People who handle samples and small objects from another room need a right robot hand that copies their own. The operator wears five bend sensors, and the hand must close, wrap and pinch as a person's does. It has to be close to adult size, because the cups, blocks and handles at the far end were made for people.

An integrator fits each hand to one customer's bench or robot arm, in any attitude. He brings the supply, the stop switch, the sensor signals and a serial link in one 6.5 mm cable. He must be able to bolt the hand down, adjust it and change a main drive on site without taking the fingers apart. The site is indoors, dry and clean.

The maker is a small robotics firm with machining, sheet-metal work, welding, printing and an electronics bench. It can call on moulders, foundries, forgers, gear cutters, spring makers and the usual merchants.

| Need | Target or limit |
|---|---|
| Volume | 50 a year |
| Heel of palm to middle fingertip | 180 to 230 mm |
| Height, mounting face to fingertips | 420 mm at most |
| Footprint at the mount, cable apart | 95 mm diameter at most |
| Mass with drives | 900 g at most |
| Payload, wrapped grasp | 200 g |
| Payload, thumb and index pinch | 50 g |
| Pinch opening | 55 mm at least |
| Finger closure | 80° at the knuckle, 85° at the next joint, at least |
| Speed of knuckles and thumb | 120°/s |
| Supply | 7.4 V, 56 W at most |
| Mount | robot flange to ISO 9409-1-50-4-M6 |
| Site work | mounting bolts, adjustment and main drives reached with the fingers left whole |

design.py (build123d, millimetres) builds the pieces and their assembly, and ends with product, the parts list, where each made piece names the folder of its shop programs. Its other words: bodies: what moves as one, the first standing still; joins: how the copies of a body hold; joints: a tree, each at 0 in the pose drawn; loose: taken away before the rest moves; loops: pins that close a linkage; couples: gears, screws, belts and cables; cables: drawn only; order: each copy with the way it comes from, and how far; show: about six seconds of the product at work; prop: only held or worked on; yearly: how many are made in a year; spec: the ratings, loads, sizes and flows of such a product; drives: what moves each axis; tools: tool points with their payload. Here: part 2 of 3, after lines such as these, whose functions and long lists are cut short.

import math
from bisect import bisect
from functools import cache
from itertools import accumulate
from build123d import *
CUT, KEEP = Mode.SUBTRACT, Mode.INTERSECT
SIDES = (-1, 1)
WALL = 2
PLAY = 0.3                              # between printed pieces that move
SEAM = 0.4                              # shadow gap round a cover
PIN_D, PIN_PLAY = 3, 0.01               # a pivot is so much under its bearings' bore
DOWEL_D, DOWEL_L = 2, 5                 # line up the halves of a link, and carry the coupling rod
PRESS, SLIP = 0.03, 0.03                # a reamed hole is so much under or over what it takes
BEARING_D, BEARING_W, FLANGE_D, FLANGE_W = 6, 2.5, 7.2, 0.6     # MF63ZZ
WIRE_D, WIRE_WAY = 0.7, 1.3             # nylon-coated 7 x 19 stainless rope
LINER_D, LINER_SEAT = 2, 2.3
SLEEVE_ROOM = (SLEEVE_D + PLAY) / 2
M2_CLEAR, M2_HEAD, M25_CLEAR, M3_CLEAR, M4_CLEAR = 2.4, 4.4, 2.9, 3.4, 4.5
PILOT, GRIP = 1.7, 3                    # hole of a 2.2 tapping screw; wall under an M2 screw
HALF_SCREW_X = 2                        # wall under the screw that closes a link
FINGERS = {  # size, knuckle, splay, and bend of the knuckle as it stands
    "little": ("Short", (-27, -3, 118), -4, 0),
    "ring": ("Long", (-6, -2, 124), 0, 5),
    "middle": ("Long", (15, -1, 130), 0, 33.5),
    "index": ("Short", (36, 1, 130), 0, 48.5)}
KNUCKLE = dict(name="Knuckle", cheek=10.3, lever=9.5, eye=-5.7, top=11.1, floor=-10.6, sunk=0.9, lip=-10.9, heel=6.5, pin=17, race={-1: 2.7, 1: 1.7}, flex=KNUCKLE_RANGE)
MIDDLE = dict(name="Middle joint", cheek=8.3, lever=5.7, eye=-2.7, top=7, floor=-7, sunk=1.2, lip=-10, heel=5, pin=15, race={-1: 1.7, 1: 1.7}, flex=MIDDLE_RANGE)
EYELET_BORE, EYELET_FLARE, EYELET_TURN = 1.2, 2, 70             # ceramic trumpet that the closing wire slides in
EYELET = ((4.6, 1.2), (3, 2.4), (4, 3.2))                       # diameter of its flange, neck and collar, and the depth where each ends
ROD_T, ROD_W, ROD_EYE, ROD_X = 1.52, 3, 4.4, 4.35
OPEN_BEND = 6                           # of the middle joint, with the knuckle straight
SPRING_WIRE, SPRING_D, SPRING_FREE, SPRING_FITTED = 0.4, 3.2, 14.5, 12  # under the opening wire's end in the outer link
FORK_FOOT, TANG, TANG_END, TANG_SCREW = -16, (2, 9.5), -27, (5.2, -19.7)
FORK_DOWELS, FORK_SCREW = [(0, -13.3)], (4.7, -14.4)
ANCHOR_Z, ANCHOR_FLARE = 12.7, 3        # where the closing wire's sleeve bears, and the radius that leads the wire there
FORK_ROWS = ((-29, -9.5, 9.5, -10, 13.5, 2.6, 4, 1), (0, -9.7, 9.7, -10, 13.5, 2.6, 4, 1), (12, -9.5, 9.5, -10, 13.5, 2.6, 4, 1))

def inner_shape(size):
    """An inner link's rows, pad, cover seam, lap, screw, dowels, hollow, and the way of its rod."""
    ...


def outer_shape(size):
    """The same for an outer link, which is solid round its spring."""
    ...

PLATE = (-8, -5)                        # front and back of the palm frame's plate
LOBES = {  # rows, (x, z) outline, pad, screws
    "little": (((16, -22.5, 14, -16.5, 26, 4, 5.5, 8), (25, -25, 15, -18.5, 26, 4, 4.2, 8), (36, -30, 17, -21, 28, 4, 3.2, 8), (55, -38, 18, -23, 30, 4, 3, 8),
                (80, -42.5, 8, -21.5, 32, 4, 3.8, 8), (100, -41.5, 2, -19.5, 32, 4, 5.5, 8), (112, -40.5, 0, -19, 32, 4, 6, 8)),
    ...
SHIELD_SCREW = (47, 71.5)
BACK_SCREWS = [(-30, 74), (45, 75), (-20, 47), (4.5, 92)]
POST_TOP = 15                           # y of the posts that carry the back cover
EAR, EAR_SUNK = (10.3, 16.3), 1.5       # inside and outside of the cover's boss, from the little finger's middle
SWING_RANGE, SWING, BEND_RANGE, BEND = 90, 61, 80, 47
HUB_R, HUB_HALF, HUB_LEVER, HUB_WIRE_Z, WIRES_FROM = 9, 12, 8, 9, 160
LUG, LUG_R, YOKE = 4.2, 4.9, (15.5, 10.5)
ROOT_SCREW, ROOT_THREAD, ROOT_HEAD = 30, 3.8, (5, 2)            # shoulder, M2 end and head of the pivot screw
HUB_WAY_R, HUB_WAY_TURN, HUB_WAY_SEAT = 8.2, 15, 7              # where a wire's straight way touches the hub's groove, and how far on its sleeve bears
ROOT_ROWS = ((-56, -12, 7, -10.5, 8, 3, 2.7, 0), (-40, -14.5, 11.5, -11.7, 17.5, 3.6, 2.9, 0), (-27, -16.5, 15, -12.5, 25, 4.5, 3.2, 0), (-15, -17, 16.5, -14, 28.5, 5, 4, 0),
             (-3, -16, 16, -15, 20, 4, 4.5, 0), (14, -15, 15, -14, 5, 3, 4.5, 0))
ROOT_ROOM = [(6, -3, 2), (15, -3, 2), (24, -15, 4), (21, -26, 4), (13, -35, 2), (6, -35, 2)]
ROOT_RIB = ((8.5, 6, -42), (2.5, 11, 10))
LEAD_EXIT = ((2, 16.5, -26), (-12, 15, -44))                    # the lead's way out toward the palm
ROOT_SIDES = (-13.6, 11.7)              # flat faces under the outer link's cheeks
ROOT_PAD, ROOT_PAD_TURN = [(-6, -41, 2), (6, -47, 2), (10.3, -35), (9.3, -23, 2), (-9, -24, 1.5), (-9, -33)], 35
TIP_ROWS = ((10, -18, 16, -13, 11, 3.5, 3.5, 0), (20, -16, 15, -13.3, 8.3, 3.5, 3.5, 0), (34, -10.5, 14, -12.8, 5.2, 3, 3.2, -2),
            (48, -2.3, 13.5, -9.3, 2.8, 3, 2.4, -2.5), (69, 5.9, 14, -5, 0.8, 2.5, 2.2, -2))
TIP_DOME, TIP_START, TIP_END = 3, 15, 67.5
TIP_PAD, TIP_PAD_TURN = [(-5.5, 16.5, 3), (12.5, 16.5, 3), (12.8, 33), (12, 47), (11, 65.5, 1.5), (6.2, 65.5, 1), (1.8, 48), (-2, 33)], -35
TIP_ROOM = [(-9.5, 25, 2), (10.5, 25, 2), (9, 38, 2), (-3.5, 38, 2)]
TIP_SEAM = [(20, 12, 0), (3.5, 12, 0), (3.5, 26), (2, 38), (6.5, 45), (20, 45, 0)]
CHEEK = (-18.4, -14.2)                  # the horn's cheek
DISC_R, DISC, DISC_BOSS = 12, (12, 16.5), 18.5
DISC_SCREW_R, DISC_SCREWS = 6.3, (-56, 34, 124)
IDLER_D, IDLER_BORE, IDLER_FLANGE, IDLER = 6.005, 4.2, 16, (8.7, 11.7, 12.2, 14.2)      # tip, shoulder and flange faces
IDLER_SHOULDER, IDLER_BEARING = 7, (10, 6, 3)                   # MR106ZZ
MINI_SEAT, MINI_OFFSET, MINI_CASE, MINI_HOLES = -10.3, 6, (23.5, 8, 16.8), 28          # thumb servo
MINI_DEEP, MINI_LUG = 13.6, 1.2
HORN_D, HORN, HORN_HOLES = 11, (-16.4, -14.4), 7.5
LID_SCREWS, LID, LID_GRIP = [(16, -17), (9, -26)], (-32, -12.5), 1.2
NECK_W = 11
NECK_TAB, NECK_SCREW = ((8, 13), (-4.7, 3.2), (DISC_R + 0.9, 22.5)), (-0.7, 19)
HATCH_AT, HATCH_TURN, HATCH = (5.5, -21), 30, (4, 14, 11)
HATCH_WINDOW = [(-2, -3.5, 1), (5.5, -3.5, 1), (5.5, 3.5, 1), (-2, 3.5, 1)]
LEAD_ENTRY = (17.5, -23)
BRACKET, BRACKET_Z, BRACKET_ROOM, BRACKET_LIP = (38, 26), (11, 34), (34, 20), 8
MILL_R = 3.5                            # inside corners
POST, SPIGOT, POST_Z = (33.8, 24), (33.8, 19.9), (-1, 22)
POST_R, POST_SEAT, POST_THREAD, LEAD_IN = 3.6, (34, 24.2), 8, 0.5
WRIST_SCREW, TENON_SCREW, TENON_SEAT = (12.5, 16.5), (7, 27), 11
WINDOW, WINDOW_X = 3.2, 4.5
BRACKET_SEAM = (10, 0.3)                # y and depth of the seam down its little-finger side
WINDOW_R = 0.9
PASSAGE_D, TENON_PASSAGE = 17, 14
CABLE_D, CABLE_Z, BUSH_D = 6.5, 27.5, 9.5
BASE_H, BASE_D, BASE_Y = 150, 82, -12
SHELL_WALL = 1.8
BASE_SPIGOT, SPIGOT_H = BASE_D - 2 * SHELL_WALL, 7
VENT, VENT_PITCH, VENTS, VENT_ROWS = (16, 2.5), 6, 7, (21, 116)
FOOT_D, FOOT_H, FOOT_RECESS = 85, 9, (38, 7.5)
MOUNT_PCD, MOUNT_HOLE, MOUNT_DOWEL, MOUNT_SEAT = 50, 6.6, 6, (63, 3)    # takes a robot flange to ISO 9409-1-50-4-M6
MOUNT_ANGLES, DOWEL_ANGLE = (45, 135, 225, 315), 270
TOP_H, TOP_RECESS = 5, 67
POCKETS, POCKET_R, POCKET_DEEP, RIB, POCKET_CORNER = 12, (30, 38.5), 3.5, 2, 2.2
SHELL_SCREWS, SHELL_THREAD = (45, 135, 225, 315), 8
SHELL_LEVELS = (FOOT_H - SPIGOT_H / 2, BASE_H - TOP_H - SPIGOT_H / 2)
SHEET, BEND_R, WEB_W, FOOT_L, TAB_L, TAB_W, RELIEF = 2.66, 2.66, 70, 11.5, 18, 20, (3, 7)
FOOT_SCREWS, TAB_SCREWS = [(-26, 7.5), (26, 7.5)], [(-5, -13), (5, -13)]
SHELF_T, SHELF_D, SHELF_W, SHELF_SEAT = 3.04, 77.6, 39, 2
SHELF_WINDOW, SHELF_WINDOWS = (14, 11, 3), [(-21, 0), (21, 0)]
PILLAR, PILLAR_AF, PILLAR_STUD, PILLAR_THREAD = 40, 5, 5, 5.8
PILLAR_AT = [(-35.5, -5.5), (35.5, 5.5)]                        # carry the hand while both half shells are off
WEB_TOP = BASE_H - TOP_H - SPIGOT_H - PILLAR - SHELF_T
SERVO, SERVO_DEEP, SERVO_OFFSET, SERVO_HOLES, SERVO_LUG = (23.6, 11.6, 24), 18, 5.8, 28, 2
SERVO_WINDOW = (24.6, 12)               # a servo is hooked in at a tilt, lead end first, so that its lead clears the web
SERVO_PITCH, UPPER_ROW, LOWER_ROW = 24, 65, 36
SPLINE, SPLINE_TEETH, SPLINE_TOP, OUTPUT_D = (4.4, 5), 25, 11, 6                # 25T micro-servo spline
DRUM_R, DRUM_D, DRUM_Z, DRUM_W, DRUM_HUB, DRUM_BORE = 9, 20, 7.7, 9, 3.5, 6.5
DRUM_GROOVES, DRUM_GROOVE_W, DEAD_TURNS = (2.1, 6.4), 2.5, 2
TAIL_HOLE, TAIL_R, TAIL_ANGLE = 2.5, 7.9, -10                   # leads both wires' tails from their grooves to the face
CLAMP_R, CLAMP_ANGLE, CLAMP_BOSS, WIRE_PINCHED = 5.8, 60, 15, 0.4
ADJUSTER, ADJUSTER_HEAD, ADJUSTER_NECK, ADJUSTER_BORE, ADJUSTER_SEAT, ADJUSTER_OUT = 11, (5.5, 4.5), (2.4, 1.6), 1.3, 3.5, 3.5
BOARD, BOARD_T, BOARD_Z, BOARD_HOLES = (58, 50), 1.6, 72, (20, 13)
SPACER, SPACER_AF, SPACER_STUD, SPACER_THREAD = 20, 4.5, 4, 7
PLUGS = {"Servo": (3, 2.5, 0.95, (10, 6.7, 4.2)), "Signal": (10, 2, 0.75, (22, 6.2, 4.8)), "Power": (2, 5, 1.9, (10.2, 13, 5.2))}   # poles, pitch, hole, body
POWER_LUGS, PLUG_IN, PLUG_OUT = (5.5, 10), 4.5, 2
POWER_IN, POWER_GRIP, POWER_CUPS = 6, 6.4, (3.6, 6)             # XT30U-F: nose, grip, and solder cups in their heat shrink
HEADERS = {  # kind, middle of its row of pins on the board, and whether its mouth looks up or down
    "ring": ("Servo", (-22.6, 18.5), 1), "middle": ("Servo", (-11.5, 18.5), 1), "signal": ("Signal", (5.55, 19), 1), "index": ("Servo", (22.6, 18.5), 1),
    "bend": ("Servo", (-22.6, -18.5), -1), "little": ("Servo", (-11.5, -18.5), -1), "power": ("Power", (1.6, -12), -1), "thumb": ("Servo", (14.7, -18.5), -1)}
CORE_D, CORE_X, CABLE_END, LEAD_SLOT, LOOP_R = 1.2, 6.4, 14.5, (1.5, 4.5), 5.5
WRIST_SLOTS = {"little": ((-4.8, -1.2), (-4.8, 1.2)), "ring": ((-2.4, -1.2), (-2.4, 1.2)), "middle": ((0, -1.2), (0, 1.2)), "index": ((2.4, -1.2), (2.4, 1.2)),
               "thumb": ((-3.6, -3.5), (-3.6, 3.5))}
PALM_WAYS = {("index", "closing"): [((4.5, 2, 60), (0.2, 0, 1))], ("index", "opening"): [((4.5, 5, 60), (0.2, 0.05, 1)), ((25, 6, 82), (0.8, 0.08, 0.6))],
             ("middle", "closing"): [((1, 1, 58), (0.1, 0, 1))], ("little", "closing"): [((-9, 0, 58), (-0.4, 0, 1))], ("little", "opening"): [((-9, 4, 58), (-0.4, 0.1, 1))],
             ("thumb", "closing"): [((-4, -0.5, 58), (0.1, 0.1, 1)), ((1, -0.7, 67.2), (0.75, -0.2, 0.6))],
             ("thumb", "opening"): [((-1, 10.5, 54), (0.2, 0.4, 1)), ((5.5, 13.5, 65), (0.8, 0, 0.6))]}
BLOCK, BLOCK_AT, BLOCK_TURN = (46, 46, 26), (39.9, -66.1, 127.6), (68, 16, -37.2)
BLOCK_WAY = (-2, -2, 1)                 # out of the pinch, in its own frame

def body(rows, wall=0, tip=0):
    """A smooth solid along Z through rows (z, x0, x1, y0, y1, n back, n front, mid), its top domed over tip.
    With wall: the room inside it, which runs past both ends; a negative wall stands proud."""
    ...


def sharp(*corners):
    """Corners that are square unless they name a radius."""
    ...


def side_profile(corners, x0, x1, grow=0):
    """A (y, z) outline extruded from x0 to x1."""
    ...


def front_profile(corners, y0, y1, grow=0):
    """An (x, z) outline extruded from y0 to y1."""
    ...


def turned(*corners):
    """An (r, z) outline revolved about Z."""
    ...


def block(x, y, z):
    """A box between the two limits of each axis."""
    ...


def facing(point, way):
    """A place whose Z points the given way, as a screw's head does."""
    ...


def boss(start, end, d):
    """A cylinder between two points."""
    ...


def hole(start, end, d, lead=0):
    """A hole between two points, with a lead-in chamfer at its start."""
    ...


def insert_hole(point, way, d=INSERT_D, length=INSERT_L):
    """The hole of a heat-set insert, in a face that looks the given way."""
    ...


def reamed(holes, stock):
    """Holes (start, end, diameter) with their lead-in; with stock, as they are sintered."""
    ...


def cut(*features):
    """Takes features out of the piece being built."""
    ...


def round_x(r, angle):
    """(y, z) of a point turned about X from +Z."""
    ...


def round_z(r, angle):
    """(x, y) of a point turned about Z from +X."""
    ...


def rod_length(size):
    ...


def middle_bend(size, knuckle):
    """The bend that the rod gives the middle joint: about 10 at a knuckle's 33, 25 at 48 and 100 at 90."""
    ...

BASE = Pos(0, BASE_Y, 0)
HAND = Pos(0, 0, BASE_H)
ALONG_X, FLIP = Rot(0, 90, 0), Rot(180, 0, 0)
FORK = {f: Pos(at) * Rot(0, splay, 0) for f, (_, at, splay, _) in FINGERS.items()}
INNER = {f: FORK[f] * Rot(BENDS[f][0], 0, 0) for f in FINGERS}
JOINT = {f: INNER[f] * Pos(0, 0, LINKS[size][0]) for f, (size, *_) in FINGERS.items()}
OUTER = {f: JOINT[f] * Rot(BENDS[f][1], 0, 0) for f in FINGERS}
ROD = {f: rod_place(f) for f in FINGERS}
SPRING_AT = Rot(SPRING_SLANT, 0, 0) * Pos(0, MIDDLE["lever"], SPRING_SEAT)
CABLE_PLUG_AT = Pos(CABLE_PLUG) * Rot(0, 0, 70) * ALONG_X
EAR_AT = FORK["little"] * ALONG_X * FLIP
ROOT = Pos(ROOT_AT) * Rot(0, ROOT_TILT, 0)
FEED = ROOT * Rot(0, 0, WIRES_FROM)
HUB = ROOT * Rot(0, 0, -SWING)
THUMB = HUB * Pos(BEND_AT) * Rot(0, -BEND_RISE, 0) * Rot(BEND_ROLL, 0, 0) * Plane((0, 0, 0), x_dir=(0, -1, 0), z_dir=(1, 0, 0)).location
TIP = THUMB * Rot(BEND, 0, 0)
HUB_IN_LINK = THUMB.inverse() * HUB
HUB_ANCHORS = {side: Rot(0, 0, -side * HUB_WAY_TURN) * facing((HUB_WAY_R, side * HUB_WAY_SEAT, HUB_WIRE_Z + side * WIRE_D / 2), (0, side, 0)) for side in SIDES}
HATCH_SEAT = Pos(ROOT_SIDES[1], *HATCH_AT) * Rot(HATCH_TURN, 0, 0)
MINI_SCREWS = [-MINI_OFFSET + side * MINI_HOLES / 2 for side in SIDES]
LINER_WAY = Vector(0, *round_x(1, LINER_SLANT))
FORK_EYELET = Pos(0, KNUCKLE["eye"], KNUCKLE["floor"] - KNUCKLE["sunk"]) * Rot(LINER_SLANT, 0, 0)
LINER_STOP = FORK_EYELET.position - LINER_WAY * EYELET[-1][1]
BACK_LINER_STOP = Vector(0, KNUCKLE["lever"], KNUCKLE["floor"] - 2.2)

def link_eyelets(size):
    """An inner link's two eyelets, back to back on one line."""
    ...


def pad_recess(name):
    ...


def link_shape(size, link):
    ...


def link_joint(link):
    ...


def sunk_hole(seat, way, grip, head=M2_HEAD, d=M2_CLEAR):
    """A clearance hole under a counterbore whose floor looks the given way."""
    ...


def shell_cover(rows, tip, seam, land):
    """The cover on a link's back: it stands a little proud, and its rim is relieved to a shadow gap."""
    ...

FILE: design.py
# ---- Thumb ----

def over_hub():
    """The room over the hub for the upper lug and the index lobe's shield."""
    return HUB_IN_LINK * front_profile(sharp((-20, HUB_HALF), (10, HUB_HALF), (34, HUB_HALF + 18), (34, 40), (-20, 40)), -30, 30)


def root_holes():
    """The hub's two bearing seats, in line, and the idler's seat."""
    top, bottom = ((HUB_IN_LINK * Pos(0, 0, z)).position for z in (HUB_HALF - FLANGE_W, -HUB_HALF))
    return [(top, bottom, BEARING_D - PRESS), ((ROOT_SIDES[1], 0, 0), (IDLER[0], 0, 0), IDLER_BEARING[0] - PRESS)]


def make_thumb_root(stock=0):
    (length, width, _), end, hub = MINI_CASE, DISC_R + 0.5, HUB_IN_LINK
    pocket = (-width / 2 - 0.2, width / 2 + 0.2)
    with BuildPart() as root:
        add(body(ROOT_ROWS))
        cut(side_profile(sharp((-20, -1), (-end, -1), (-end, end, end), (20, end), (20, 20), (-20, 20)), -20, 20))
        # Flats for the cheeks, the sunk field that the lead crosses, and the scoop behind the pad.
        cut(side_profile(sharp((-20, 20), (-20, -15), (-4, -20), (2, -34), (22, -39), (23, -16, 3), (13, -7), (12.6, 20)), ROOT_SIDES[1], 20),
            front_profile(sharp((-20, LID[0]), (MINI_SEAT, LID[0]), (MINI_SEAT, LID[1]), (ROOT_SIDES[0], LID[1]), (ROOT_SIDES[0], 20), (-20, 20)), -20, 40))
        cut(front_profile(sharp((14, -19), (-10, -3), (-10, 20), (14, 20)), -20, -6.5))
        add(facing(*ROOT_RIB) * turned((0, 0), (3.2, 0, 3), (3.2, 16, 3), (0, 16)))
        # The hub, with its wire groove, bearing seats and tendon anchors
        cut(hub * front_profile(sharp((-20, 30), (0, 30), (0, -HUB_HALF), (9.5, -HUB_HALF), (26, -HUB_HALF - 8), (-20, -40)), -30, 30), over_hub())
        add(hub * boss((0, 0, -HUB_HALF), (0, 0, HUB_HALF), 2 * HUB_R))
        cut(pad_recess("root"))
        with BuildSketch(Plane(hub).offset(HUB_WIRE_Z)):
            with Locations((-2, 0)):
                Rectangle(2 * HUB_R + 3.6, 40)
            Circle(HUB_LEVER - 0.45, mode=CUT)
        extrude(amount=0.55, both=True, mode=CUT)
        cut(*reamed(root_holes(), stock),
            *[hub * hole((0, 0, side * HUB_HALF), (0, 0, side * (HUB_HALF - FLANGE_W)), FLANGE_D + 0.2, 0.3) for side in SIDES],
            *[hub * at * sunk_hole((0, 0, 0), (0, 0, 1), HUB_WAY_SEAT + 2 * HUB_R, 2 * SLEEVE_ROOM, WIRE_WAY) for at in HUB_ANCHORS.values()])
        # Servo pocket, lead room and idler seat
        cut(side_profile(ROOT_ROOM, MINI_SEAT + 5, ROOT_SIDES[1] - WALL),
            block((-20, IDLER[0] - 1), pocket, (-MINI_OFFSET - length / 2 - 0.2, -MINI_OFFSET + length / 2 + 0.2)),
            block((-21, MINI_SEAT + 0.01), pocket, (MINI_SCREWS[0] - 2.4, MINI_SCREWS[1] + 2.4)))
        cut(*[insert_hole((MINI_SEAT, y, z), (-1, 0, 0)) for y, z in LID_SCREWS],
            *[hole((MINI_SEAT, 0, z), (MINI_SEAT + 6.2, 0, z), PILOT, 0.3) for z in MINI_SCREWS],
            hole((IDLER[0], 0, 0), (IDLER[0] - 1.5, 0, 0), IDLER_BEARING[0] - 1.8),
            HATCH_SEAT * side_profile(HATCH_WINDOW, -3, 0.1),
            hole((ROOT_SIDES[1], *LEAD_ENTRY), (0, *LEAD_ENTRY), 5, 0.5),
            hole(*LEAD_EXIT, 4.5))
    return root.part


def make_servo_lid():
    # Closes the servo's pocket on the far side of the thumb
    with BuildPart() as lid:
        add(body(ROOT_ROWS))
        add(block((-20, MINI_SEAT), (-20, 40), (LID[0] + PLAY, LID[1] - PLAY)), mode=KEEP)
        cut(over_hub(), block((0, MINI_SEAT - 3.4), (-MINI_CASE[1] / 2 - 0.2, MINI_CASE[1] / 2 + 0.2), (MINI_SCREWS[0] - 2.4, 0)),
            *[sunk_hole((MINI_SEAT - LID_GRIP, y, z), (-1, 0, 0), LID_GRIP) for y, z in LID_SCREWS])
    return lid.part


def make_hatch():
    # Caps the window through which the root link's hollow is cleared of powder.
    high, long, wide = HATCH
    with BuildPart() as hatch:
        with BuildSketch(Plane.YZ):
            RectangleRounded(long, wide, 0.8)
        extrude(amount=high)
        chamfer(hatch.faces().sort_by(Axis.X)[-1].edges(), 0.4)
        add(side_profile(HATCH_WINDOW, -1.5, 0, -0.15))
        cut(side_profile(HATCH_WINDOW, -1.5, high - WALL, -1.5))
    return hatch.part


def make_thumb_tip():
    (x0, x1), (y0, _), (_, z1) = NECK_TAB
    with BuildPart() as cheek:      # takes the servo's horn in a slot
        add(ALONG_X * turned((0, CHEEK[0]), (DISC_R, CHEEK[0], 2.5), (DISC_R, CHEEK[1]), (0, CHEEK[1])))
        add(front_profile(sharp((CHEEK[0] + 0.3, 0), (CHEEK[1], 0), (CHEEK[1], TIP_START + 0.5), (-12, TIP_START + 0.5), (-12, 23), (-14, 23), (CHEEK[0] + 0.3, 14, 8)), -6, 3))
        cut(side_profile(sharp((-HORN_D / 2, -15), (HORN_D / 2, -15), (HORN_D / 2, HORN_D / 2, HORN_D / 2), (-HORN_D / 2, HORN_D / 2, HORN_D / 2)), HORN[0], -10, PLAY / 2))
        cut(*[hole((CHEEK[0], 0, side * HORN_HOLES / 2), (CHEEK[1], 0, side * HORN_HOLES / 2), M2_CLEAR) for side in SIDES])
    with BuildPart() as tip:
        add(body(TIP_ROWS, 0, TIP_DOME))
        cut(pad_recess("tip"))
        add(block((-30, 30), (-20, 20), (TIP_START, TIP_END)), mode=KEEP)
        cut(side_profile(TIP_SEAM, -20, 20))
        add(cheek.part)
        # Hollow, and the socket of the joint plate's neck with its screw
        cut(front_profile(TIP_ROOM, -7, 20),
            block((x0, x1 + PLAY), (y0 - PLAY, 20), (0, z1 + PLAY)),
            sunk_hole((x0 - GRIP, *NECK_SCREW), (-1, 0, 0), GRIP))
    return tip.part


def make_thumb_cover():
    with BuildPart() as cover:
        add(shell_cover(TIP_ROWS, TIP_DOME, TIP_SEAM, 7))
        cut(block((-30, 30), (-20, 20), (0, TIP_START)))
    return cover.part


def make_joint_plate():
    with BuildPart() as plate:
        add(ALONG_X * turned((0, DISC[0]), (DISC_R, DISC[0]), (DISC_R, DISC[1], 3.5), (4, DISC[1]), (3.6, DISC_BOSS, 0.6), (0, DISC_BOSS)))
        add(block((DISC[0], DISC[1] - 1.2), (-NECK_W / 2, NECK_W / 2), (0, TIP_START)))
        add(block(*NECK_TAB))
        chamfer(plate.faces().sort_by(Axis.Z)[-1].edges(), 0.5)
        cut(hole((DISC[0], 0, 0), (IDLER[3], 0, 0), IDLER_FLANGE + 0.2, 0.3))
        cut(hole((DISC_BOSS, 0, 0), (0, 0, 0), IDLER_BORE + 0.4, 0.5),
            *[sunk_hole((DISC[1] - 1, *round_x(DISC_SCREW_R, angle)), (1, 0, 0), 2, 3.4, 1.9) for angle in DISC_SCREWS],
            insert_hole((NECK_TAB[0][0], *NECK_SCREW), (-1, 0, 0)))
    return plate.part


def make_idler():
    # Hollow pivot that the lead runs through, along Z
    tip, shoulder, under, top = IDLER
    with BuildPart() as idler:
        with BuildSketch(Plane.XZ):
            Polygon((0, tip), (IDLER_D / 2 - 0.3, tip), (IDLER_D / 2, tip + 0.3), (IDLER_D / 2, shoulder), (IDLER_SHOULDER / 2, shoulder),
                    (IDLER_SHOULDER / 2, under), (IDLER_FLANGE / 2, under), (IDLER_FLANGE / 2, top), (0, top), align=None)
        revolve(axis=Axis.Z)
        Hole(IDLER_BORE / 2)
        with Locations(*[round_z(DISC_SCREW_R, angle) for angle in DISC_SCREWS]):
            Hole(1.6 / 2)
    return idler.part


# ---- Wrist ----

def make_bracket():
    (wide, deep), (bottom, top) = BRACKET, BRACKET_Z
    with BuildPart() as bracket:
        with BuildSketch(Plane.XY.offset(BRACKET_LIP)):
            Rectangle(wide, deep)
            RectangleRounded(*BRACKET_ROOM, MILL_R, mode=CUT)
        extrude(amount=top - BRACKET_LIP)
        cut(block((-BRACKET_ROOM[0] / 2 - 0.1, wide), (-deep, deep), (0, bottom)))      # the lip that is left clocks it on the post
        with BuildSketch(Plane.XZ.offset(deep / 2)):
            with Locations(*[(side * WINDOW_X, WRIST_SCREW[1]) for side in SIDES]):
                RectangleRounded(WINDOW, WINDOW, WINDOW_R)
        extrude(amount=-deep / 2, mode=CUT)
        cut(*[hole((side * WRIST_SCREW[0], -deep, WRIST_SCREW[1]), (side * WRIST_SCREW[0], deep, WRIST_SCREW[1]), M4_CLEAR) for side in SIDES],
            *[sunk_hole((end * TENON_SCREW[0], side * TENON_SEAT, TENON_SCREW[1]), (0, side, 0), 2) for end in SIDES for side in SIDES],
            hole((0, 0, CABLE_Z), (wide, 0, CABLE_Z), BUSH_D))
        with BuildSketch():
            with Locations((-wide / 2, BRACKET_SEAM[0])):
                RegularPolygon(BRACKET_SEAM[1], 4)
        extrude(amount=top, mode=CUT)
    return bracket.part


def make_post():
    x, z = WRIST_SCREW
    with BuildPart() as post:
        with BuildSketch(Plane.XY.offset(POST_Z[0])):
            RectangleRounded(*POST, POST_R)
        extrude(amount=BRACKET_Z[0] - POST_Z[0])
        with BuildSketch(Plane.XY.offset(BRACKET_Z[0])):
            RectangleRounded(*SPIGOT, POST_R)
        extrude(amount=POST_Z[1] - BRACKET_Z[0])
        ends = post.faces().sort_by(Axis.Z)
        chamfer(ends[0].edges() + ends[-1].edges(), LEAD_IN)
        Hole(PASSAGE_D / 2)
        cut(*[hole((side * x, -20, z), (side * x, 20, z), 4) for side in SIDES],
            *[hole((side * x, 0, POST_Z[0]), (side * x, 0, POST_Z[0] + POST_THREAD), 4) for side in SIDES])
    return post.part


# ---- Base ----

def shell_holes(z, d, depth):
    """Radial holes for the screws that hold the half shells."""
    return [hole((*round_z(BASE_D / 2, angle), z), (*round_z(BASE_D / 2 - depth, angle), z), d) for angle in SHELL_SCREWS]


def rim_pocket():
    """One pocket between two ribs of the base top, about the X axis."""
    with BuildSketch() as pocket:
        Circle(POCKET_R[1])
        Circle(POCKET_R[0], mode=CUT)
        with Locations((RIB / 2 / math.sin(math.pi / POCKETS), 0)):
            Polygon((0, 0), round_z(BASE_D, -180 / POCKETS), round_z(BASE_D, 180 / POCKETS), align=None, mode=KEEP)
        fillet([corner for corner in pocket.vertices() if abs(corner.Y) > 1], POCKET_CORNER)
    return pocket.sketch


def make_base_top():
    # Its top face is z = 0.
    with BuildPart() as top:
        with BuildSketch():
            Circle(BASE_D / 2)
        extrude(amount=-TOP_H)
        with BuildSketch(Plane.XY.offset(-TOP_H)):
            Circle(BASE_SPIGOT / 2)
            Circle(TOP_RECESS / 2, mode=CUT)
        extrude(amount=-SPIGOT_H)
        ends = top.faces().sort_by(Axis.Z)
        chamfer(ends[0].outer_wire().edges() + ends[-1].edges(), LEAD_IN)
        pocket = rim_pocket().face()
        extrude([at * pocket for at in PolarLocations(0, POCKETS)], -POCKET_DEEP, mode=CUT)
        with BuildSketch(Plane.XY.shift_origin((0, -BASE_Y, 0))):
            RectangleRounded(*POST_SEAT, MILL_R)
        extrude(amount=POST_Z[0], mode=CUT)
        with Locations((0, -BASE_Y)):
            Hole(PASSAGE_D / 2)
            with GridLocations(2 * WRIST_SCREW[0], 0, 2, 1):
                Hole(M4_CLEAR / 2)
        cut(*shell_holes(-TOP_H - SPIGOT_H / 2, 3, (BASE_D - TOP_RECESS) / 2 + 1),
            *[hole((*at, -TOP_H - SPIGOT_H), (*at, PILLAR_THREAD - TOP_H - SPIGOT_H), 3) for at in PILLAR_AT])
    return top.part


def make_half_shell():
    # Both halves go on last, and come off for the drums, adjusters, board and mounting bolts
    low, high = FOOT_H - SPIGOT_H, BASE_H - TOP_H
    with BuildPart() as shell:
        with BuildSketch(Plane.XY.offset(low)):
            Circle(BASE_D / 2)
            Circle(BASE_SPIGOT / 2, mode=CUT)
        extrude(amount=high - low)
        chamfer(shell.edges().filter_by(GeomType.CIRCLE), 0.4)
        cut(*[bore for z in SHELL_LEVELS for bore in shell_holes(z, M3_CLEAR, 2 * SHELL_WALL)])
        split(bisect_by=Plane.ZX.offset(SEAM / 2))
        with BuildSketch(Plane.XZ):
            with Locations(*[(0, z) for z in VENT_ROWS]), GridLocations(VENT_PITCH, 0, VENTS, 1):
                SlotOverall(*VENT, rotation=90)
        extrude(amount=-BASE_D, mode=CUT)
    return shell.part


def make_bottom_plate():
    # Mounting face to ISO 9409-1-50-4-M6: a 63 H7 seat, a 6 H7 dowel hole, and holes for four M6 x 12 hexagon bolts from inside
    with BuildPart() as plate:
        with BuildSketch():
            Circle(FOOT_D / 2)
        extrude(amount=FOOT_H - SPIGOT_H)
        with BuildSketch():
            Circle(BASE_SPIGOT / 2)
        extrude(amount=FOOT_H)
        ends = plate.faces().sort_by(Axis.Z)
        chamfer(ends[0].edges() + ends[-1].edges(), LEAD_IN)
        for across, deep in (MOUNT_SEAT, FOOT_RECESS):
            with BuildSketch():
                Circle(across / 2)
            extrude(amount=deep, mode=CUT)
        chamfer(plate.faces().sort_by(Axis.Z)[0].inner_wires()[0].edges(), LEAD_IN)
        with Locations(*[round_z(MOUNT_PCD / 2, angle) for angle in MOUNT_ANGLES]):
            Hole(MOUNT_HOLE / 2)
        with Locations(round_z(MOUNT_PCD / 2, DOWEL_ANGLE)):
            Hole(MOUNT_DOWEL / 2)
        with Locations(*FOOT_SCREWS):
            Hole(3 / 2)
        cut(*shell_holes(FOOT_H - SPIGOT_H / 2, 3, SHELL_THREAD))
    return plate.part


def drum_turn(size, knuckle):
    """How far a finger's drum has turned from the flat hand: 155 of the servo's 180 deg in a fist."""
    return (KNUCKLE["lever"] * knuckle + MIDDLE["lever"] * (middle_bend(size, knuckle) - OPEN_BEND)) / DRUM_R


# Three servos stand in the upper row with their drums behind the web; two lie below with their drums in front.
SERVO_AT = {**{name: Plane((k * SERVO_PITCH, SHEET / 2, UPPER_ROW), x_dir=(0, 0, 1), z_dir=(0, 1, 0)) for name, k in (("ring", -1), ("middle", 0), ("index", 1))},
            **{name: Plane((k * SERVO_PITCH, -SHEET / 2, LOWER_ROW), x_dir=(k, 0, 0), z_dir=(0, -1, 0)) for name, k in (("little", -1), ("thumb", 1))}}
DRUM_AT = {name: Plane(at.origin, x_dir=Vector(0, 0, 1).cross(at.z_dir), z_dir=at.z_dir).location for name, at in SERVO_AT.items()}
DRUM_TURN = {**{f: drum_turn(size, bend) for f, (size, _, _, bend) in FINGERS.items()}, "thumb": SWING * HUB_LEVER / DRUM_R}
LUG_SCREWS = [-SERVO_OFFSET + side * SERVO_HOLES / 2 for side in SIDES]
WIRES = {"closing": (1, DRUM_GROOVES[0]), "opening": (-1, DRUM_GROOVES[1])}     # the side of the drum that it leaves, and its groove
LINER_AT = {(name, wire): tuple((at * Pos(side * DRUM_R, 0, DRUM_Z + groove)).position)[:2] for name, at in DRUM_AT.items() for wire, (side, groove) in WIRES.items()}
ADJUSTER_AT, SEAT_AT = ({name: LINER_AT[name, wire] for name in DRUM_AT} for wire in WIRES)     # one adjuster tensions a whole loop
CLAMP_AT = [round_z(CLAMP_R, TAIL_ANGLE - side * CLAMP_ANGLE) for side, _ in WIRES.values()]
SPACER_AT = [(end * BOARD_HOLES[0] / 2, side * BOARD_HOLES[1] / 2) for end in SIDES for side in SIDES]
BOARD_AT = Pos(0, -SHEET / 2 - SPACER, BOARD_Z) * Rot(90, 0, 0)
HEADER_AT = {name: Pos(*at, BOARD_T) * Rot(0, 0, 90 - 90 * way) for name, (_, at, way) in HEADERS.items()}


def make_drive_frame():
    # A web with a foot bent back and a tab bent forward
    half, outside = SHEET / 2, BEND_R + SHEET
    with BuildPart() as frame:
        add(side_profile(sharp((-half, WEB_TOP), (-half, FOOT_H, outside), (FOOT_L, FOOT_H), (FOOT_L, FOOT_H + SHEET), (half, FOOT_H + SHEET, BEND_R), (half, WEB_TOP)), -WEB_W / 2, WEB_W / 2))
        cut(block((-TAB_W / 2 - RELIEF[0], TAB_W / 2 + RELIEF[0]), (-SHEET, SHEET), (WEB_TOP - RELIEF[1], WEB_TOP)))
        add(side_profile(sharp((half, WEB_TOP - RELIEF[1]), (half, WEB_TOP, outside), (-TAB_L, WEB_TOP), (-TAB_L, WEB_TOP - SHEET), (-half, WEB_TOP - SHEET, BEND_R),
                               (-half, WEB_TOP - RELIEF[1])), -TAB_W / 2, TAB_W / 2))
        with BuildSketch(*SERVO_AT.values()):
            with Locations((-SERVO_OFFSET, 0)):
                Rectangle(*SERVO_WINDOW)
        extrude(amount=-SHEET, mode=CUT)
        cut(*[at * hole((x, 0, 0), (x, 0, -SHEET), 2) for at in SERVO_AT.values() for x in LUG_SCREWS],
            *[BOARD_AT * hole((*at, -SPACER), (*at, -SPACER - SHEET), 2.5) for at in SPACER_AT],
            *[hole((*at, FOOT_H), (*at, FOOT_H + SHEET), M3_CLEAR) for at in FOOT_SCREWS],
            *[hole((*at, WEB_TOP), (*at, WEB_TOP - SHEET), 2.5) for at in TAB_SCREWS])
    return frame.part


def make_shelf():
    # Carries the closing wires' adjusters, the seats of the opening wires' liners and the pillars
    with BuildPart() as shelf:
        with BuildSketch() as blank:
            Circle(SHELF_D / 2)
            Rectangle(SHELF_D, SHELF_W, mode=KEEP)
            fillet([corner for corner in blank.vertices() if abs(corner.Y) > 1], 3)
            with Locations(*SHELF_WINDOWS):
                RectangleRounded(*SHELF_WINDOW, mode=CUT)
        extrude(amount=SHELF_T)
        for spots, d in ((ADJUSTER_AT.values(), 3), (TAB_SCREWS, M25_CLEAR), (PILLAR_AT, M3_CLEAR)):
            with Locations(*spots):
                Hole(d / 2)
        with Locations(*[(*at, SHELF_T) for at in SEAT_AT.values()]):
            CounterBoreHole(WIRE_WAY / 2, LINER_SEAT / 2, SHELF_SEAT)
    return shelf.part


SPLINE_POINTS = [round_z(SPLINE[k % 2] / 2, 180 * k / SPLINE_TEETH) for k in range(2 * SPLINE_TEETH)]


def make_drum():
    # After two dead turns each wire comes out on the face, is pulled taut, and is pinched under a washer beside the boss
    with BuildPart() as drum:
        with BuildSketch(Plane.XZ):
            Polygon((0, 0), (DRUM_D / 2, 0), (DRUM_D / 2, DRUM_W - WIRE_PINCHED), (CLAMP_BOSS / 2, DRUM_W - WIRE_PINCHED), (CLAMP_BOSS / 2, DRUM_W),
                    (DRUM_BORE / 2, DRUM_W), (DRUM_BORE / 2, DRUM_HUB), (0, DRUM_HUB), align=None)
            with Locations(*[(DRUM_R - WIRE_D / 2, z) for z in DRUM_GROOVES]):
                Rectangle(DRUM_D, DRUM_GROOVE_W, align=(Align.MIN, Align.CENTER), mode=CUT)
        revolve(axis=Axis.Z)
        with BuildSketch():
            Polygon(*SPLINE_POINTS, align=None)
        extrude(amount=DRUM_HUB, mode=CUT)
        with Locations(round_z(TAIL_R, TAIL_ANGLE)):
            Hole(TAIL_HOLE / 2)
        with Locations(*CLAMP_AT):
            Hole(2.5 / 2)
    return drum.part


def make_adjuster():
    # Hollow M3 screw with a knurled head; the liner stops in its head
    head_d, head_h = ADJUSTER_HEAD
    neck_d, neck_l = ADJUSTER_NECK
    with BuildPart() as adjuster:
        with BuildSketch(Plane.XZ):
            Polygon((0, -ADJUSTER), (1.1, -ADJUSTER), (1.5, 0.4 - ADJUSTER), (1.5, -neck_l), (neck_d / 2, -neck_l), (neck_d / 2, 0),
                    (head_d / 2, 0), (head_d / 2, head_h), (0, head_h), align=None)
        revolve(axis=Axis.Z)
        with Locations((0, 0, head_h)):
            CounterBoreHole(ADJUSTER_BORE / 2, LINER_SEAT / 2, ADJUSTER_SEAT)
    return adjuster.part


def pins_of(kind):
    """Where a header's pins stand along its row."""
    poles, pitch, _, _ = PLUGS[kind]
    return [(k - (poles - 1) / 2) * pitch for k in range(poles)]


def make_board():
    # The bare controller board
    with BuildPart() as board:
        with BuildSketch():
            RectangleRounded(*BOARD, 1)
            with Locations(*SPACER_AT):
                Circle(2.7 / 2, mode=CUT)
            for name, (kind, _, _) in HEADERS.items():
                with Locations(*[tuple((HEADER_AT[name] * Pos(x, 0)).position)[:2] for x in pins_of(kind)]):
                    Circle(PLUGS[kind][2] / 2, mode=CUT)
            with Locations(*[tuple((HEADER_AT["power"] * Pos(side * POWER_LUGS[0], POWER_LUGS[1])).position)[:2] for side in SIDES]):
                Circle(0.5, mode=CUT)
        extrude(amount=BOARD_T)
    return board.part


# ---- Bought pieces ----

def make_screw(d, length, head_d, head_h, key, crown=0.2, tip=None):
    """A screw whose head bears on z = 0; a key of 0 is a cross recess."""
    tip_r, tip_l = tip or (0.38 * d, 0.12 * d)
    with BuildPart() as screw:
        add(turned((0, -length), (tip_r, -length), (d / 2, tip_l - length), (d / 2, 0), *([(head_d / 2, 0), (head_d / 2, head_h, crown)] if head_h else []), (0, head_h)))
        with BuildSketch(Plane.XY.offset(head_h)):
            if key:
                RegularPolygon(key / 2, 6, major_radius=False)
            else:
                Rectangle(d, d / 4)
                Rectangle(d / 4, d)
        extrude(amount=-0.55 * (head_h or d), mode=CUT)
    return screw.part

def make_ring(outside, inside, z0, z1):
    with BuildPart() as ring:
        with BuildSketch(Plane.XY.offset(z0)):
            Circle(outside / 2)
            Circle(inside / 2, mode=CUT)
        extrude(amount=z1 - z0)
    return ring.part


def make_turned(*corners):
    with BuildPart() as piece:
        add(turned(*corners))
    return piece.part


def make_pin(d, length, lead):
    return make_turned((0, 0), (d / 2 - lead, 0), (d / 2, lead), (d / 2, length - lead), (d / 2 - lead, length), (0, length))


def make_eyelet():
    """Its mouth is on z = 0 and looks up."""
    (flange, under), (neck, step), (collar, end) = ((d / 2, -deep) for d, deep in EYELET)
    bore, mouth = EYELET_BORE / 2, flange - 0.3
    return make_turned((mouth, 0), (flange, 0), (flange, under), (neck, under), (neck, step), (collar, step), (collar, end), (bore, end, 0.2),
                       (bore, (bore - mouth) / math.tan(math.radians(EYELET_TURN)), EYELET_FLARE))


def make_pivot_screw():
    with BuildPart() as screw:
        add(make_screw(PIN_D - PIN_PLAY, ROOT_SCREW, *ROOT_HEAD, 2, tip=(1.35, 0.15)))
        add(boss((0, 0, -ROOT_SCREW), (0, 0, -ROOT_SCREW - ROOT_THREAD), 2))
    return screw.part


def make_nut():
    with BuildPart() as nut:
        with BuildSketch():
            RegularPolygon(5.5 / 2, 6, major_radius=False)
            Circle(3 / 2, mode=CUT)
        extrude(amount=1.5)
    return nut.part


def make_spacer(length, flats, thread, stud):
    """A male-female spacer: its tapped end is on z = 0, its stud points down."""
    with BuildPart() as spacer:
        with BuildSketch():
            RegularPolygon(flats / 2, 6, major_radius=False)
        extrude(amount=-length)
        add(boss((0, 0, -length), (0, 0, -length - stud), thread))
        Hole(thread / 2, SPACER_THREAD)
    return spacer.part


def make_servo_case(size, deep, offset, holes, lug, hole_d):
    """A servo with its shaft on Z and the underside of its lugs on z = 0."""
    with BuildPart() as case:
        with BuildSketch(Plane((-offset, 0, -deep))):
            RectangleRounded(*size[:2], 1)
        extrude(amount=size[2])
        with BuildSketch(Plane((-offset, 0, 0))):
            RectangleRounded(holes + 4, size[1], 1)
            with GridLocations(holes, 0, 2, 1):
                Circle(hole_d / 2, mode=CUT)
        extrude(amount=lug)
        cut(hole((0, 0, size[2] - deep), (0, 0, size[2] - deep - 3), OUTPUT_D + 0.06))
    return case.part


def make_servo_output():
    with BuildPart() as output:
        add(boss((0, 0, SERVO[2] - SERVO_DEEP - 2.95), (0, 0, DRUM_Z), OUTPUT_D))
        with BuildSketch(Plane.XY.offset(DRUM_Z)):
            Polygon(*SPLINE_POINTS, align=None)
        extrude(amount=SPLINE_TOP - DRUM_Z)
        cut(hole((0, 0, SPLINE_TOP), (0, 0, SPLINE_TOP - 6), 2.5))
    return output.part


def make_thumb_output():
    with BuildPart() as output:
        add(boss((0, 0, 0.25), (0, 0, MINI_SEAT - HORN[1]), OUTPUT_D))
        with BuildSketch(Plane.XY.offset(MINI_SEAT - HORN[1])):
            Circle(HORN_D / 2)
            with GridLocations(HORN_HOLES, 0, 2, 1):
                Circle(2 / 2, mode=CUT)
        extrude(amount=HORN[1] - HORN[0])
    return output.part


def plug_nose(kind):
    """The part of a plug that stands in its header, with the key that turns it the right way."""
    wide, mouth, high = PLUGS[kind][3]
    return front_profile(sharp((0.6 - wide / 2, 0.5), (wide / 2 - 0.6, 0.5), (wide / 2 - 0.6, high - 1.4), (wide / 2 - 1.5, high - 0.5), (0.6 - wide / 2, high - 0.5)),
                         mouth - (POWER_IN if kind == "Power" else PLUG_IN), mouth + PLUG_OUT)


def plug_end(kind):
    """Where the cores leave a plug."""
    return PLUGS[kind][3][1] + (POWER_GRIP + POWER_CUPS[1] if kind == "Power" else PLUG_OUT)


def make_header(kind):
    _, _, drill, (wide, mouth, high) = PLUGS[kind]
    with BuildPart() as header:
        add(block((-wide / 2, wide / 2), (-1.4, mouth), (0, high)))
        add([boss((x, 0, 0), (x, 0, -3.2), drill - 0.2) for x in pins_of(kind)])
        cut(plug_nose(kind))
    return header.part


def make_plug(kind):
    wide, mouth, high = PLUGS[kind][3]
    with BuildPart() as plug:
        add(plug_nose(kind))
        if kind == "Power":
            add(block((-wide / 2, wide / 2), (mouth, mouth + POWER_GRIP), (0, high)))
            add([boss((x, mouth, high / 2), (x, plug_end(kind), high / 2), POWER_CUPS[0]) for x in pins_of(kind)])
    return plug.part


def make_bush():
    r, bore = BUSH_D / 2, CABLE_D / 2
    return make_turned((bore, 2), (r + 1.2, 2), (r + 1.2, 0), (r, 0), (r, -WALL), (r + 0.35, -WALL), (r - 0.4, -WALL - 2.5), (bore, -WALL - 2.5))


def make_block():
    with BuildPart() as prop:
        Box(*BLOCK)
        fillet(prop.edges().filter_by(Axis.Z), 4)
        fillet(prop.faces().filter_by(Axis.Z).edges(), 1.5)
    return prop.part


# ---- Assembly: every copy's place, body and join, in the order in which it is fitted ----
AT, BODIES, JOINS, ORDER, NAMED = {}, {"frame": []}, [], [], {}
PX, NX, PY, NY, PZ, NZ = (1, 0, 0), (-1, 0, 0), (0, 1, 0), (0, -1, 0), (0, 0, 1), (0, 0, -1)


def point(at, *local):
    return [round(v, 3) for v in (at * Pos(*local or (0, 0, 0))).position]


def heading(at, way):
    return [round(v, 6) for v in ((at * Pos(way)).position - at.position).normalized()]


def fit(steps, piece, at, on="frame", way=PZ, travel=20, **joins):
    """Adds a copy that comes from the given side of its own frame, and gives its name. With no way it comes with the copy before it."""
    AT.setdefault(piece, []).append(at)
    name = f"{piece}-{len(AT[piece])}"
    BODIES.setdefault(on, []).append(name)
    JOINS.extend([name, other, how] for how, others in joins.items() for other in ([others] if isinstance(others, str) else others))
    if way is None:
        steps[-1]["put"].append(name)
    else:
        steps.append({"put": [name], "from": heading(at, way), "travel": travel} if steps else {"put": [name]})
    return name


def fit_group(steps, name, group, at, way, travel):
    steps += [{"group": name, "steps": group}, {"put": [f"@{name}"], "from": heading(at, way), "travel": travel}]


def fit_insert(steps, at, host, on="frame"):
    fit(steps, "Insert M2", at, on, travel=6, press=host)


def fit_bearing(steps, at, host, on, pin_on):
    """A flanged bearing, pressed in by its outer ring along +Z of its place; its pivot slips through."""
    fit(steps, "Bearing outer ring", at, on, NZ, 6, press=host)
    fit(steps, "Bearing inner ring", at, pin_on, None)


def fit_dowels(steps, at, dowels, on):
    for spot in dowels:
        fit(steps, "Dowel", at * facing((-DOWEL_L / 2, *spot), PX), on)


def fit_pivot(steps, joint, at, host, on):
    return fit(steps, f"{joint['name']} pin", at * facing((-joint["pin"] / 2, 0, 0), PX), on, press=host)


def fit_half(finger, link, side):
    """Starts a group with half a link and its bearing. Gives the steps and the half."""
    size, on, steps = FINGERS[finger][0], f"{finger} {link}", []
    at, pin_on = (HAND * INNER[finger], "frame") if link == "inner" else (HAND * OUTER[finger], f"{finger} inner")
    half = fit(steps, f"{size} {link} link {'right' if side > 0 else 'left'}", at, on)
    fit_bearing(steps, at * facing((side * link_joint(link)["race"][side], 0, 0), (side, 0, 0)), half, on, pin_on)
    if side < 0:
        fit_dowels(steps, at, link_shape(size, link)["dowels"], on)
    return steps, half


def fit_rod(steps, finger):
    """With its far stud the rod is laid in the inner link's right half and slid through to the knuckle, where the near stud is pressed in."""
    size, at, on, group = FINGERS[finger][0], HAND * ROD[finger], f"{finger} rod", []
    rod = fit(group, f"{size} coupling rod", at, on)
    fit(group, "Dowel", at * Pos(rod_length(size), 0, ROD_T - DOWEL_L), on, NZ, press=rod)
    path = [[round(v * far, 3) for v in heading(at, way)] for way, far in ((PX, rod_length(size) + 12), (NZ, 15))]
    steps += [{"group": on, "steps": group}, {"put": [f"@{on}"], "path": path}]
    fit(steps, "Dowel", at, on, press=rod)


def fit_finger(palm_steps, finger):
    """A finger is stacked on its left side: left halves on standing pins, rollers and wires into them, then the right halves."""
    size, steps, inner_on, outer_on = FINGERS[finger][0], [], f"{finger} inner", f"{finger} outer"
    fork, inner, joint, outer = (HAND * at[finger] for at in (FORK, INNER, JOINT, OUTER))
    inner_screw, outer_screw = inner_shape(size)["screw"], outer_shape(size)["screw"]
    fork_left = fit(steps, "Knuckle fork left", fork)
    fit_dowels(steps, fork, FORK_DOWELS, "frame")
    knuckle_pin = fit_pivot(steps, KNUCKLE, fork, fork_left, "frame")
    fit(steps, "Eyelet", fork * FORK_EYELET, way=PX)

    group, inner_left = fit_half(finger, "inner", -1)
    fit_insert(group, inner * facing((0, *inner_screw), PX), inner_left, inner_on)
    middle_pin = fit_pivot(group, MIDDLE, joint, inner_left, inner_on)
    for eyelet in link_eyelets(size):
        fit(group, "Eyelet", inner * eyelet, inner_on, PX)
    fit_group(steps, f"{inner_on} left", group, inner, PX, 25)
    group, outer_left = fit_half(finger, "outer", -1)
    fit_group(steps, f"{outer_on} left", group, outer, PX, 25)

    fit(steps, "Knuckle roller", fork * ALONG_X)
    fit(steps, "Middle joint roller", joint * ALONG_X, inner_on)
    fit(steps, "End sleeve", outer * Pos(0, MIDDLE["eye"], ANCHOR_Z), outer_on, PX, 8)
    fit(steps, "Loop spring", outer * SPRING_AT, outer_on, PX, 8)
    fit(steps, "Spring sleeve", outer * SPRING_AT * Pos(0, 0, SPRING_FITTED), outer_on, PX, 8)

    group, outer_right = fit_half(finger, "outer", 1)
    fit_group(steps, f"{outer_on} right", group, outer, PX, 25)
    fit(steps, "Tapping screw", outer * facing((HALF_SCREW_X, *outer_screw), PX), outer_on)
    group, inner_right = fit_half(finger, "inner", 1)
    fit_rod(group, finger)
    fit_group(steps, f"{inner_on} right", group, inner, PX, 25)
    JOINS.append([middle_pin, inner_right, "press"])
    fit(steps, "Screw M2x5", inner * facing((HALF_SCREW_X, *inner_screw), PX), inner_on)
    fit(steps, "Knuckle fork right", fork, way=PX, press=knuckle_pin)
    fit(steps, "Tapping screw", fork * facing((HALF_SCREW_X, *FORK_SCREW), PX))

    for link, at, left, right in (("inner", inner, inner_left, inner_right), ("outer", outer, outer_left, outer_right)):
        fit(steps, f"{size} {link} cover", at, f"{finger} {link}", PY, 10, glue=left)       # on one half only, so that the link can be opened
        NAMED[f"{finger} {link} pad"] = fit(steps, f"{size} {link} pad", at, f"{finger} {link}", NY, 3, glue=[left, right])
    fit_group(palm_steps, f"{finger} finger", steps, fork, PZ, 12)
    for side in SIDES:
        fit(palm_steps, "Tang screw", fork * facing((side * TANG_SCREW[0], TANG[1], TANG_SCREW[1]), PY))


def fit_thumb(palm_steps):
    steps, plate_steps, tip_steps, on, tip_on = [], [], [], "thumb root", "thumb tip"
    at, hub, tip_at = HAND * THUMB, HAND * HUB, HAND * TIP
    servo = Plane((MINI_SEAT, 0, 0), x_dir=PZ, z_dir=NX).location
    NAMED[on] = root = fit(steps, "Thumb root link", at, on)
    for side in SIDES:
        fit_bearing(steps, hub * facing((0, 0, side * HUB_HALF), (0, 0, -side)), root, on, "frame")
    for anchor in HUB_ANCHORS.values():
        fit(steps, "End sleeve", hub * anchor, on)
    for y, z in LID_SCREWS:
        fit_insert(steps, at * facing((MINI_SEAT, y, z), NX), root, on)
    fit(steps, "Idler bearing outer ring", at * facing((IDLER[0], 0, 0), PX), on, press=root)
    ring = fit(steps, "Idler bearing inner ring", at * facing((IDLER[0], 0, 0), PX), tip_on, None)
    # The idler is pressed in before the servo is fitted, while a sleeve through the empty pocket backs the bearing's inner ring.
    plate = fit(plate_steps, "Thumb joint plate", tip_at, tip_on)
    fit_insert(plate_steps, tip_at * facing((NECK_TAB[0][0], *NECK_SCREW), NX), plate, tip_on)
    idler = fit(plate_steps, "Hollow idler", tip_at * Plane((0, 0, 0), x_dir=PZ, z_dir=PX).location, tip_on, NZ, press=ring)
    fit(plate_steps, "Idler chafe guard", AT["Hollow idler"][0], tip_on, NZ, glue=idler)
    for angle in DISC_SCREWS:
        fit(plate_steps, "Screw M1.6x3", tip_at * facing((DISC[1] - 1, *round_x(DISC_SCREW_R, angle)), PX), tip_on)
    fit_group(steps, "joint plate", plate_steps, tip_at, PX, 15)
    fit(steps, "Thumb servo case", at * servo, on, travel=30)
    fit(steps, "Thumb servo horn", tip_at * servo, tip_on, None)
    for z in MINI_SCREWS:
        fit(steps, "Tapping screw", at * facing((MINI_SEAT - MINI_LUG, 0, z), NX), on)
    fit(steps, "Thumb servo lid", at, on, NX)
    for y, z in LID_SCREWS:
        fit(steps, "Screw M2x4", at * facing((MINI_SEAT - LID_GRIP, y, z), NX), on)
    tip = fit(tip_steps, "Thumb outer link", tip_at, tip_on)
    fit(tip_steps, "Thumb cover", tip_at, tip_on, PY, glue=tip)
    fit(tip_steps, "Thumb tip pad", tip_at, tip_on, (*round_z(1, TIP_PAD_TURN - 90), 0), glue=tip)
    fit_group(steps, "thumb tip", tip_steps, tip_at, PZ, 35)
    fit(steps, "Screw M2x6", tip_at * facing((NECK_TAB[0][0] - GRIP, *NECK_SCREW), NX), tip_on, travel=30)
    for side in SIDES:
        fit(steps, "Screw M2x4", tip_at * facing((CHEEK[0], 0, side * HORN_HOLES / 2), NX), tip_on)
    fit(steps, "Thumb hatch", at * HATCH_SEAT, on, PX, glue=root)
    fit(steps, "Thumb root pad", at, on, (*round_z(1, ROOT_PAD_TURN - 90), 0), 10, glue=root)
    fit_group(palm_steps, "thumb", steps, hub, PX, 30)
    fit(palm_steps, "Thumb pivot screw", HAND * ROOT * Pos(0, 0, HUB_HALF + PLAY + LUG), travel=ROOT_SCREW + ROOT_THREAD + 0.5)


def fit_drives():
    fit(ORDER, "Bottom plate", BASE)
    fit(ORDER, "Drive frame", BASE)
    for at in FOOT_SCREWS:
        fit(ORDER, "Screw M3x8", BASE * Pos(*at, FOOT_H + SHEET))
    for name, plane in SERVO_AT.items():
        at, drum, on = BASE * plane.location, BASE * DRUM_AT[name] * Rot(0, 0, -DRUM_TURN[name]), f"{name} drum"
        NAMED[f"{name} servo"] = [fit(ORDER, "Servo case", at, travel=25), fit(ORDER, "Servo output", drum, on, None)]
        for x in LUG_SCREWS:
            fit(ORDER, "Screw M2x4", at * Pos(x, 0, SERVO_LUG))
        fit(ORDER, "Drum", drum * Pos(0, 0, DRUM_Z), on, travel=10)
        for seat in (Pos(0, 0, DRUM_Z + DRUM_HUB), *[Pos(*spot, DRUM_Z + DRUM_W) for spot in CLAMP_AT]):
            fit(ORDER, "Washer M2.5", drum * seat, on)
            fit(ORDER, "Screw M2.5x6", drum * seat * Pos(0, 0, 0.5), on)
    fit(ORDER, "Adjuster shelf", BASE * Pos(0, 0, WEB_TOP))
    for at in TAB_SCREWS:
        fit(ORDER, "Screw M2.5x6", BASE * Pos(*at, WEB_TOP + SHELF_T))
    for name, at in ADJUSTER_AT.items():
        steps, seat = [], BASE * Pos(*at, WEB_TOP + SHELF_T)
        fit(steps, "Adjuster", seat * Pos(0, 0, ADJUSTER_OUT))
        fit(steps, "Lock nut", seat, way=NZ, travel=8)
        fit_group(ORDER, f"{name} adjuster", steps, seat, PZ, 12)


def fit_controller():
    steps, board_at = [], BASE * BOARD_AT
    for at in SPACER_AT:
        fit(ORDER, "Spacer", board_at * Pos(*at), travel=26)
    board = fit(steps, "Controller", board_at)
    headers = {name: fit(steps, f"{kind} header", board_at * HEADER_AT[name], solder=board) for name, (kind, _, _) in HEADERS.items()}
    fit_group(ORDER, "controller", steps, board_at, PZ, 20)
    for at in SPACER_AT:
        fit(ORDER, "Screw M2.5x6", board_at * Pos(*at, BOARD_T))
    for name, (kind, _, _) in HEADERS.items():
        fit(ORDER, f"{kind} plug", board_at * HEADER_AT[name], way=PY, travel=POWER_IN + 2, press=headers[name])


def fit_shells():
    for turn in (0, 180):
        fit(ORDER, "Base half shell", BASE * Rot(0, 0, turn), way=PY, travel=45)
        for z in SHELL_LEVELS:
            for angle in SHELL_SCREWS[:2]:
                fit(ORDER, "Shell screw", BASE * Rot(0, 0, turn + angle) * facing((BASE_D / 2, 0, z), PX))


def fit_wrist():
    steps = []
    fit(steps, "Base top", BASE * Pos(0, 0, BASE_H))
    post = fit(steps, "Wrist post", HAND)
    fit(steps, "Wrist chafe guard", HAND, travel=30, glue=post)
    for side in SIDES:
        fit(steps, "Screw M4x10", HAND * facing((side * WRIST_SCREW[0], 0, -TOP_H), NZ))
    for at in PILLAR_AT:
        fit(steps, "Pillar", BASE * Pos(*at, WEB_TOP + SHELF_T) * FLIP)
    fit_group(ORDER, "base top", steps, HAND, PZ, 20)
    for at in PILLAR_AT:
        fit(ORDER, "Screw M3x8", BASE * Pos(*at, WEB_TOP) * FLIP, travel=9)
    NAMED["bracket"] = fit(ORDER, "Wrist bracket", HAND)
    for end in SIDES:
        for side in SIDES:
            fit(ORDER, "Screw M4x10", HAND * facing((end * WRIST_SCREW[0], side * BRACKET[1] / 2, WRIST_SCREW[1]), (0, side, 0)))


def fit_lobe(palm_steps, name):
    steps, screws = [], LOBES[name][3]
    lobe = fit(steps, f"{name.title()} lobe", HAND)
    for x, z in screws:
        fit_insert(steps, HAND * facing((x, PLATE[0], z), PY), lobe)
    fit(steps, f"{name.title()} lobe pad", HAND, way=NY, glue=lobe)
    fit_group(palm_steps, f"{name} lobe", steps, HAND, NY, 22 if name == "little" else 8)
    for x, z in screws:
        fit(palm_steps, "Screw M2x6", HAND * facing((x, PLATE[1], z), PY), travel=30)


def fit_hand():
    """Fingers and thumb go on the palm at the bench; the two shells that reach over the bracket follow on the wrist."""
    steps, corners = [], [(end, side) for end in SIDES for side in SIDES]
    frame = fit(steps, "Palm frame", HAND)
    for at in [at * facing((side * TANG_SCREW[0], TANG[0], TANG_SCREW[1]), PY) for at in FORK.values() for side in SIDES]:
        fit(steps, "Tang insert", HAND * at, travel=8, press=frame)
    for at in [*[facing((x, POST_TOP, z), PY) for x, z in BACK_SCREWS],
               *[facing((end * TENON_SCREW[0], side * SPIGOT[1] / 2, TENON_SCREW[1]), (0, side, 0)) for end, side in corners],
               facing((SHIELD_SCREW[0], PLATE[0], SHIELD_SCREW[1]), NY), ROOT * facing((0, 0, -HUB_HALF - PLAY - LUG), NZ)]:
        fit_insert(steps, HAND * at, frame)
    for finger in FINGERS:
        fit_finger(steps, finger)
    for name in ("ring", "middle", "index"):
        fit_lobe(steps, name)
    fit(steps, "Screw M2x6", HAND * facing((SHIELD_SCREW[0], PLATE[0] - GRIP, SHIELD_SCREW[1]), NY), travel=10)
    fit_thumb(steps)
    fit_group(ORDER, "palm", steps, HAND, PZ, 15)
    for end, side in corners:
        fit(ORDER, "Screw M2x4", HAND * facing((end * TENON_SCREW[0], side * TENON_SEAT, TENON_SCREW[1]), (0, side, 0)))
    fit(ORDER, "Cable bush", HAND * facing((BRACKET[0] / 2, 0, CABLE_Z), PX), travel=6, snap=NAMED["bracket"])
    fit_lobe(ORDER, "little")
    steps = []
    cover = fit(steps, "Back cover", HAND)
    fit(steps, "Insert M3", HAND * EAR_AT * Pos(0, 0, EAR[1] - EAR_SUNK), travel=8, press=cover)
    fit_group(ORDER, "back cover", steps, HAND, PY, 45)
    for x, z in BACK_SCREWS:
        fit(ORDER, "Screw M2x6", HAND * facing((x, POST_TOP + GRIP, z), PY))
    fit(ORDER, "Boss set screw", HAND * EAR_AT * Pos(0, 0, FORK_ROWS[1][2] + 5))      # steadies the cover's boss on the little knuckle


fit_drives()
fit_controller()
fit_wrist()
fit_hand()
# All five drums lie open now, and are strung while the board holds their servos at the flat hand.
fit_shells()
fit(ORDER, "Cable plug", CABLE_PLUG_AT, way=NX)
fit(ORDER, "Block", HAND * Pos(BLOCK_AT) * Rot(*BLOCK_TURN), "block", BLOCK_WAY, 60)


# ---- Tendons, liners and leads ----

def via(on, at, spot, way):
    """A cable's point and direction, given in a piece's frame."""
    return [on, point(at, *spot), [round(v, 3) for v in heading(at, way)]]


def wrap(on, at, r, z, start, end, rise=0):
    """Points on an arc or helix about Z, from one angle to another."""
    count, way = math.ceil(abs(end - start) / 50), math.copysign(90, end - start)
    spots = ((start + (end - start) * k / count, z + rise * k / count) for k in range(count + 1))
    return [via(on, at, (*round_z(r, angle), level), (*round_z(1, angle + way), 0)) for angle, level in spots]


def u_turn(at, start, end, out):
    """Points on two bends between two spots; the loop bulges the given way."""
    across = (Vector(start) - end).normalized()
    r = min(math.dist(start, end) / 2, LOOP_R)
    first, second = (at * Plane(centre, x_dir=across, z_dir=across.cross(Vector(out))).location for centre in (Vector(start) - across * r, Vector(end) + across * r))
    return wrap("frame", first, r, 0, 0, 85) + wrap("frame", second, r, 0, 95, 180)


def off_drum(name, wire):
    """From the clamp down the tail hole, round the drum and up through the shelf."""
    (side, groove), at, on = WIRES[wire], BASE * DRUM_AT[name] * Pos(0, 0, DRUM_Z), f"{name} drum"
    tail, leaves, spread = TAIL_ANGLE - DRUM_TURN[name], side * (360 * DEAD_TURNS + 90) - 90, DRUM_GROOVE_W - WIRE_D
    return [*wrap(on, at, TAIL_R, DRUM_W - WIRE_PINCHED / 2, tail - side * (CLAMP_ANGLE + 30), tail - side * 15),
            via(on, at, (*round_z(TAIL_R, tail), groove + DRUM_GROOVE_W / 2 + 0.4), NZ),
            *wrap(on, at, DRUM_R, groove + spread / 2, tail + side * 15, leaves - side * 2, -spread), via("frame", BASE, (*LINER_AT[name, wire], WEB_TOP - 5), PZ)]


def liner(name, wire):
    """From the adjuster's head or the shelf's seat through the wrist to a knuckle, or to the thumb's yoke."""
    mouth, deep = (ADJUSTER_OUT + ADJUSTER_HEAD[1], ADJUSTER_SEAT) if wire == "closing" else (0, SHELF_SEAT)
    way = [via("frame", BASE, (*LINER_AT[name, wire], WEB_TOP + SHELF_T + z), PZ) for z in (mouth - deep, mouth + 1)]
    way += [via("frame", HAND, (*WRIST_SLOTS[name][wire == "opening"], z), PZ) for z in (-2, BRACKET_Z[1] + 1)]
    way += [via("frame", HAND, *stop) for stop in PALM_WAYS.get((name, wire), [])]
    if name == "thumb":
        return way + [via("frame", HAND * FEED, (x, WIRES[wire][0] * HUB_LEVER, HUB_WIRE_Z), NX) for x in (YOKE[0] + 5, YOKE[0] - 3)]
    stop, along = (LINER_STOP, LINER_WAY) if wire == "closing" else (BACK_LINER_STOP, Vector(PZ))
    return way + [via("frame", HAND * FORK[name], stop - along * back, along) for back in (17, 0)]
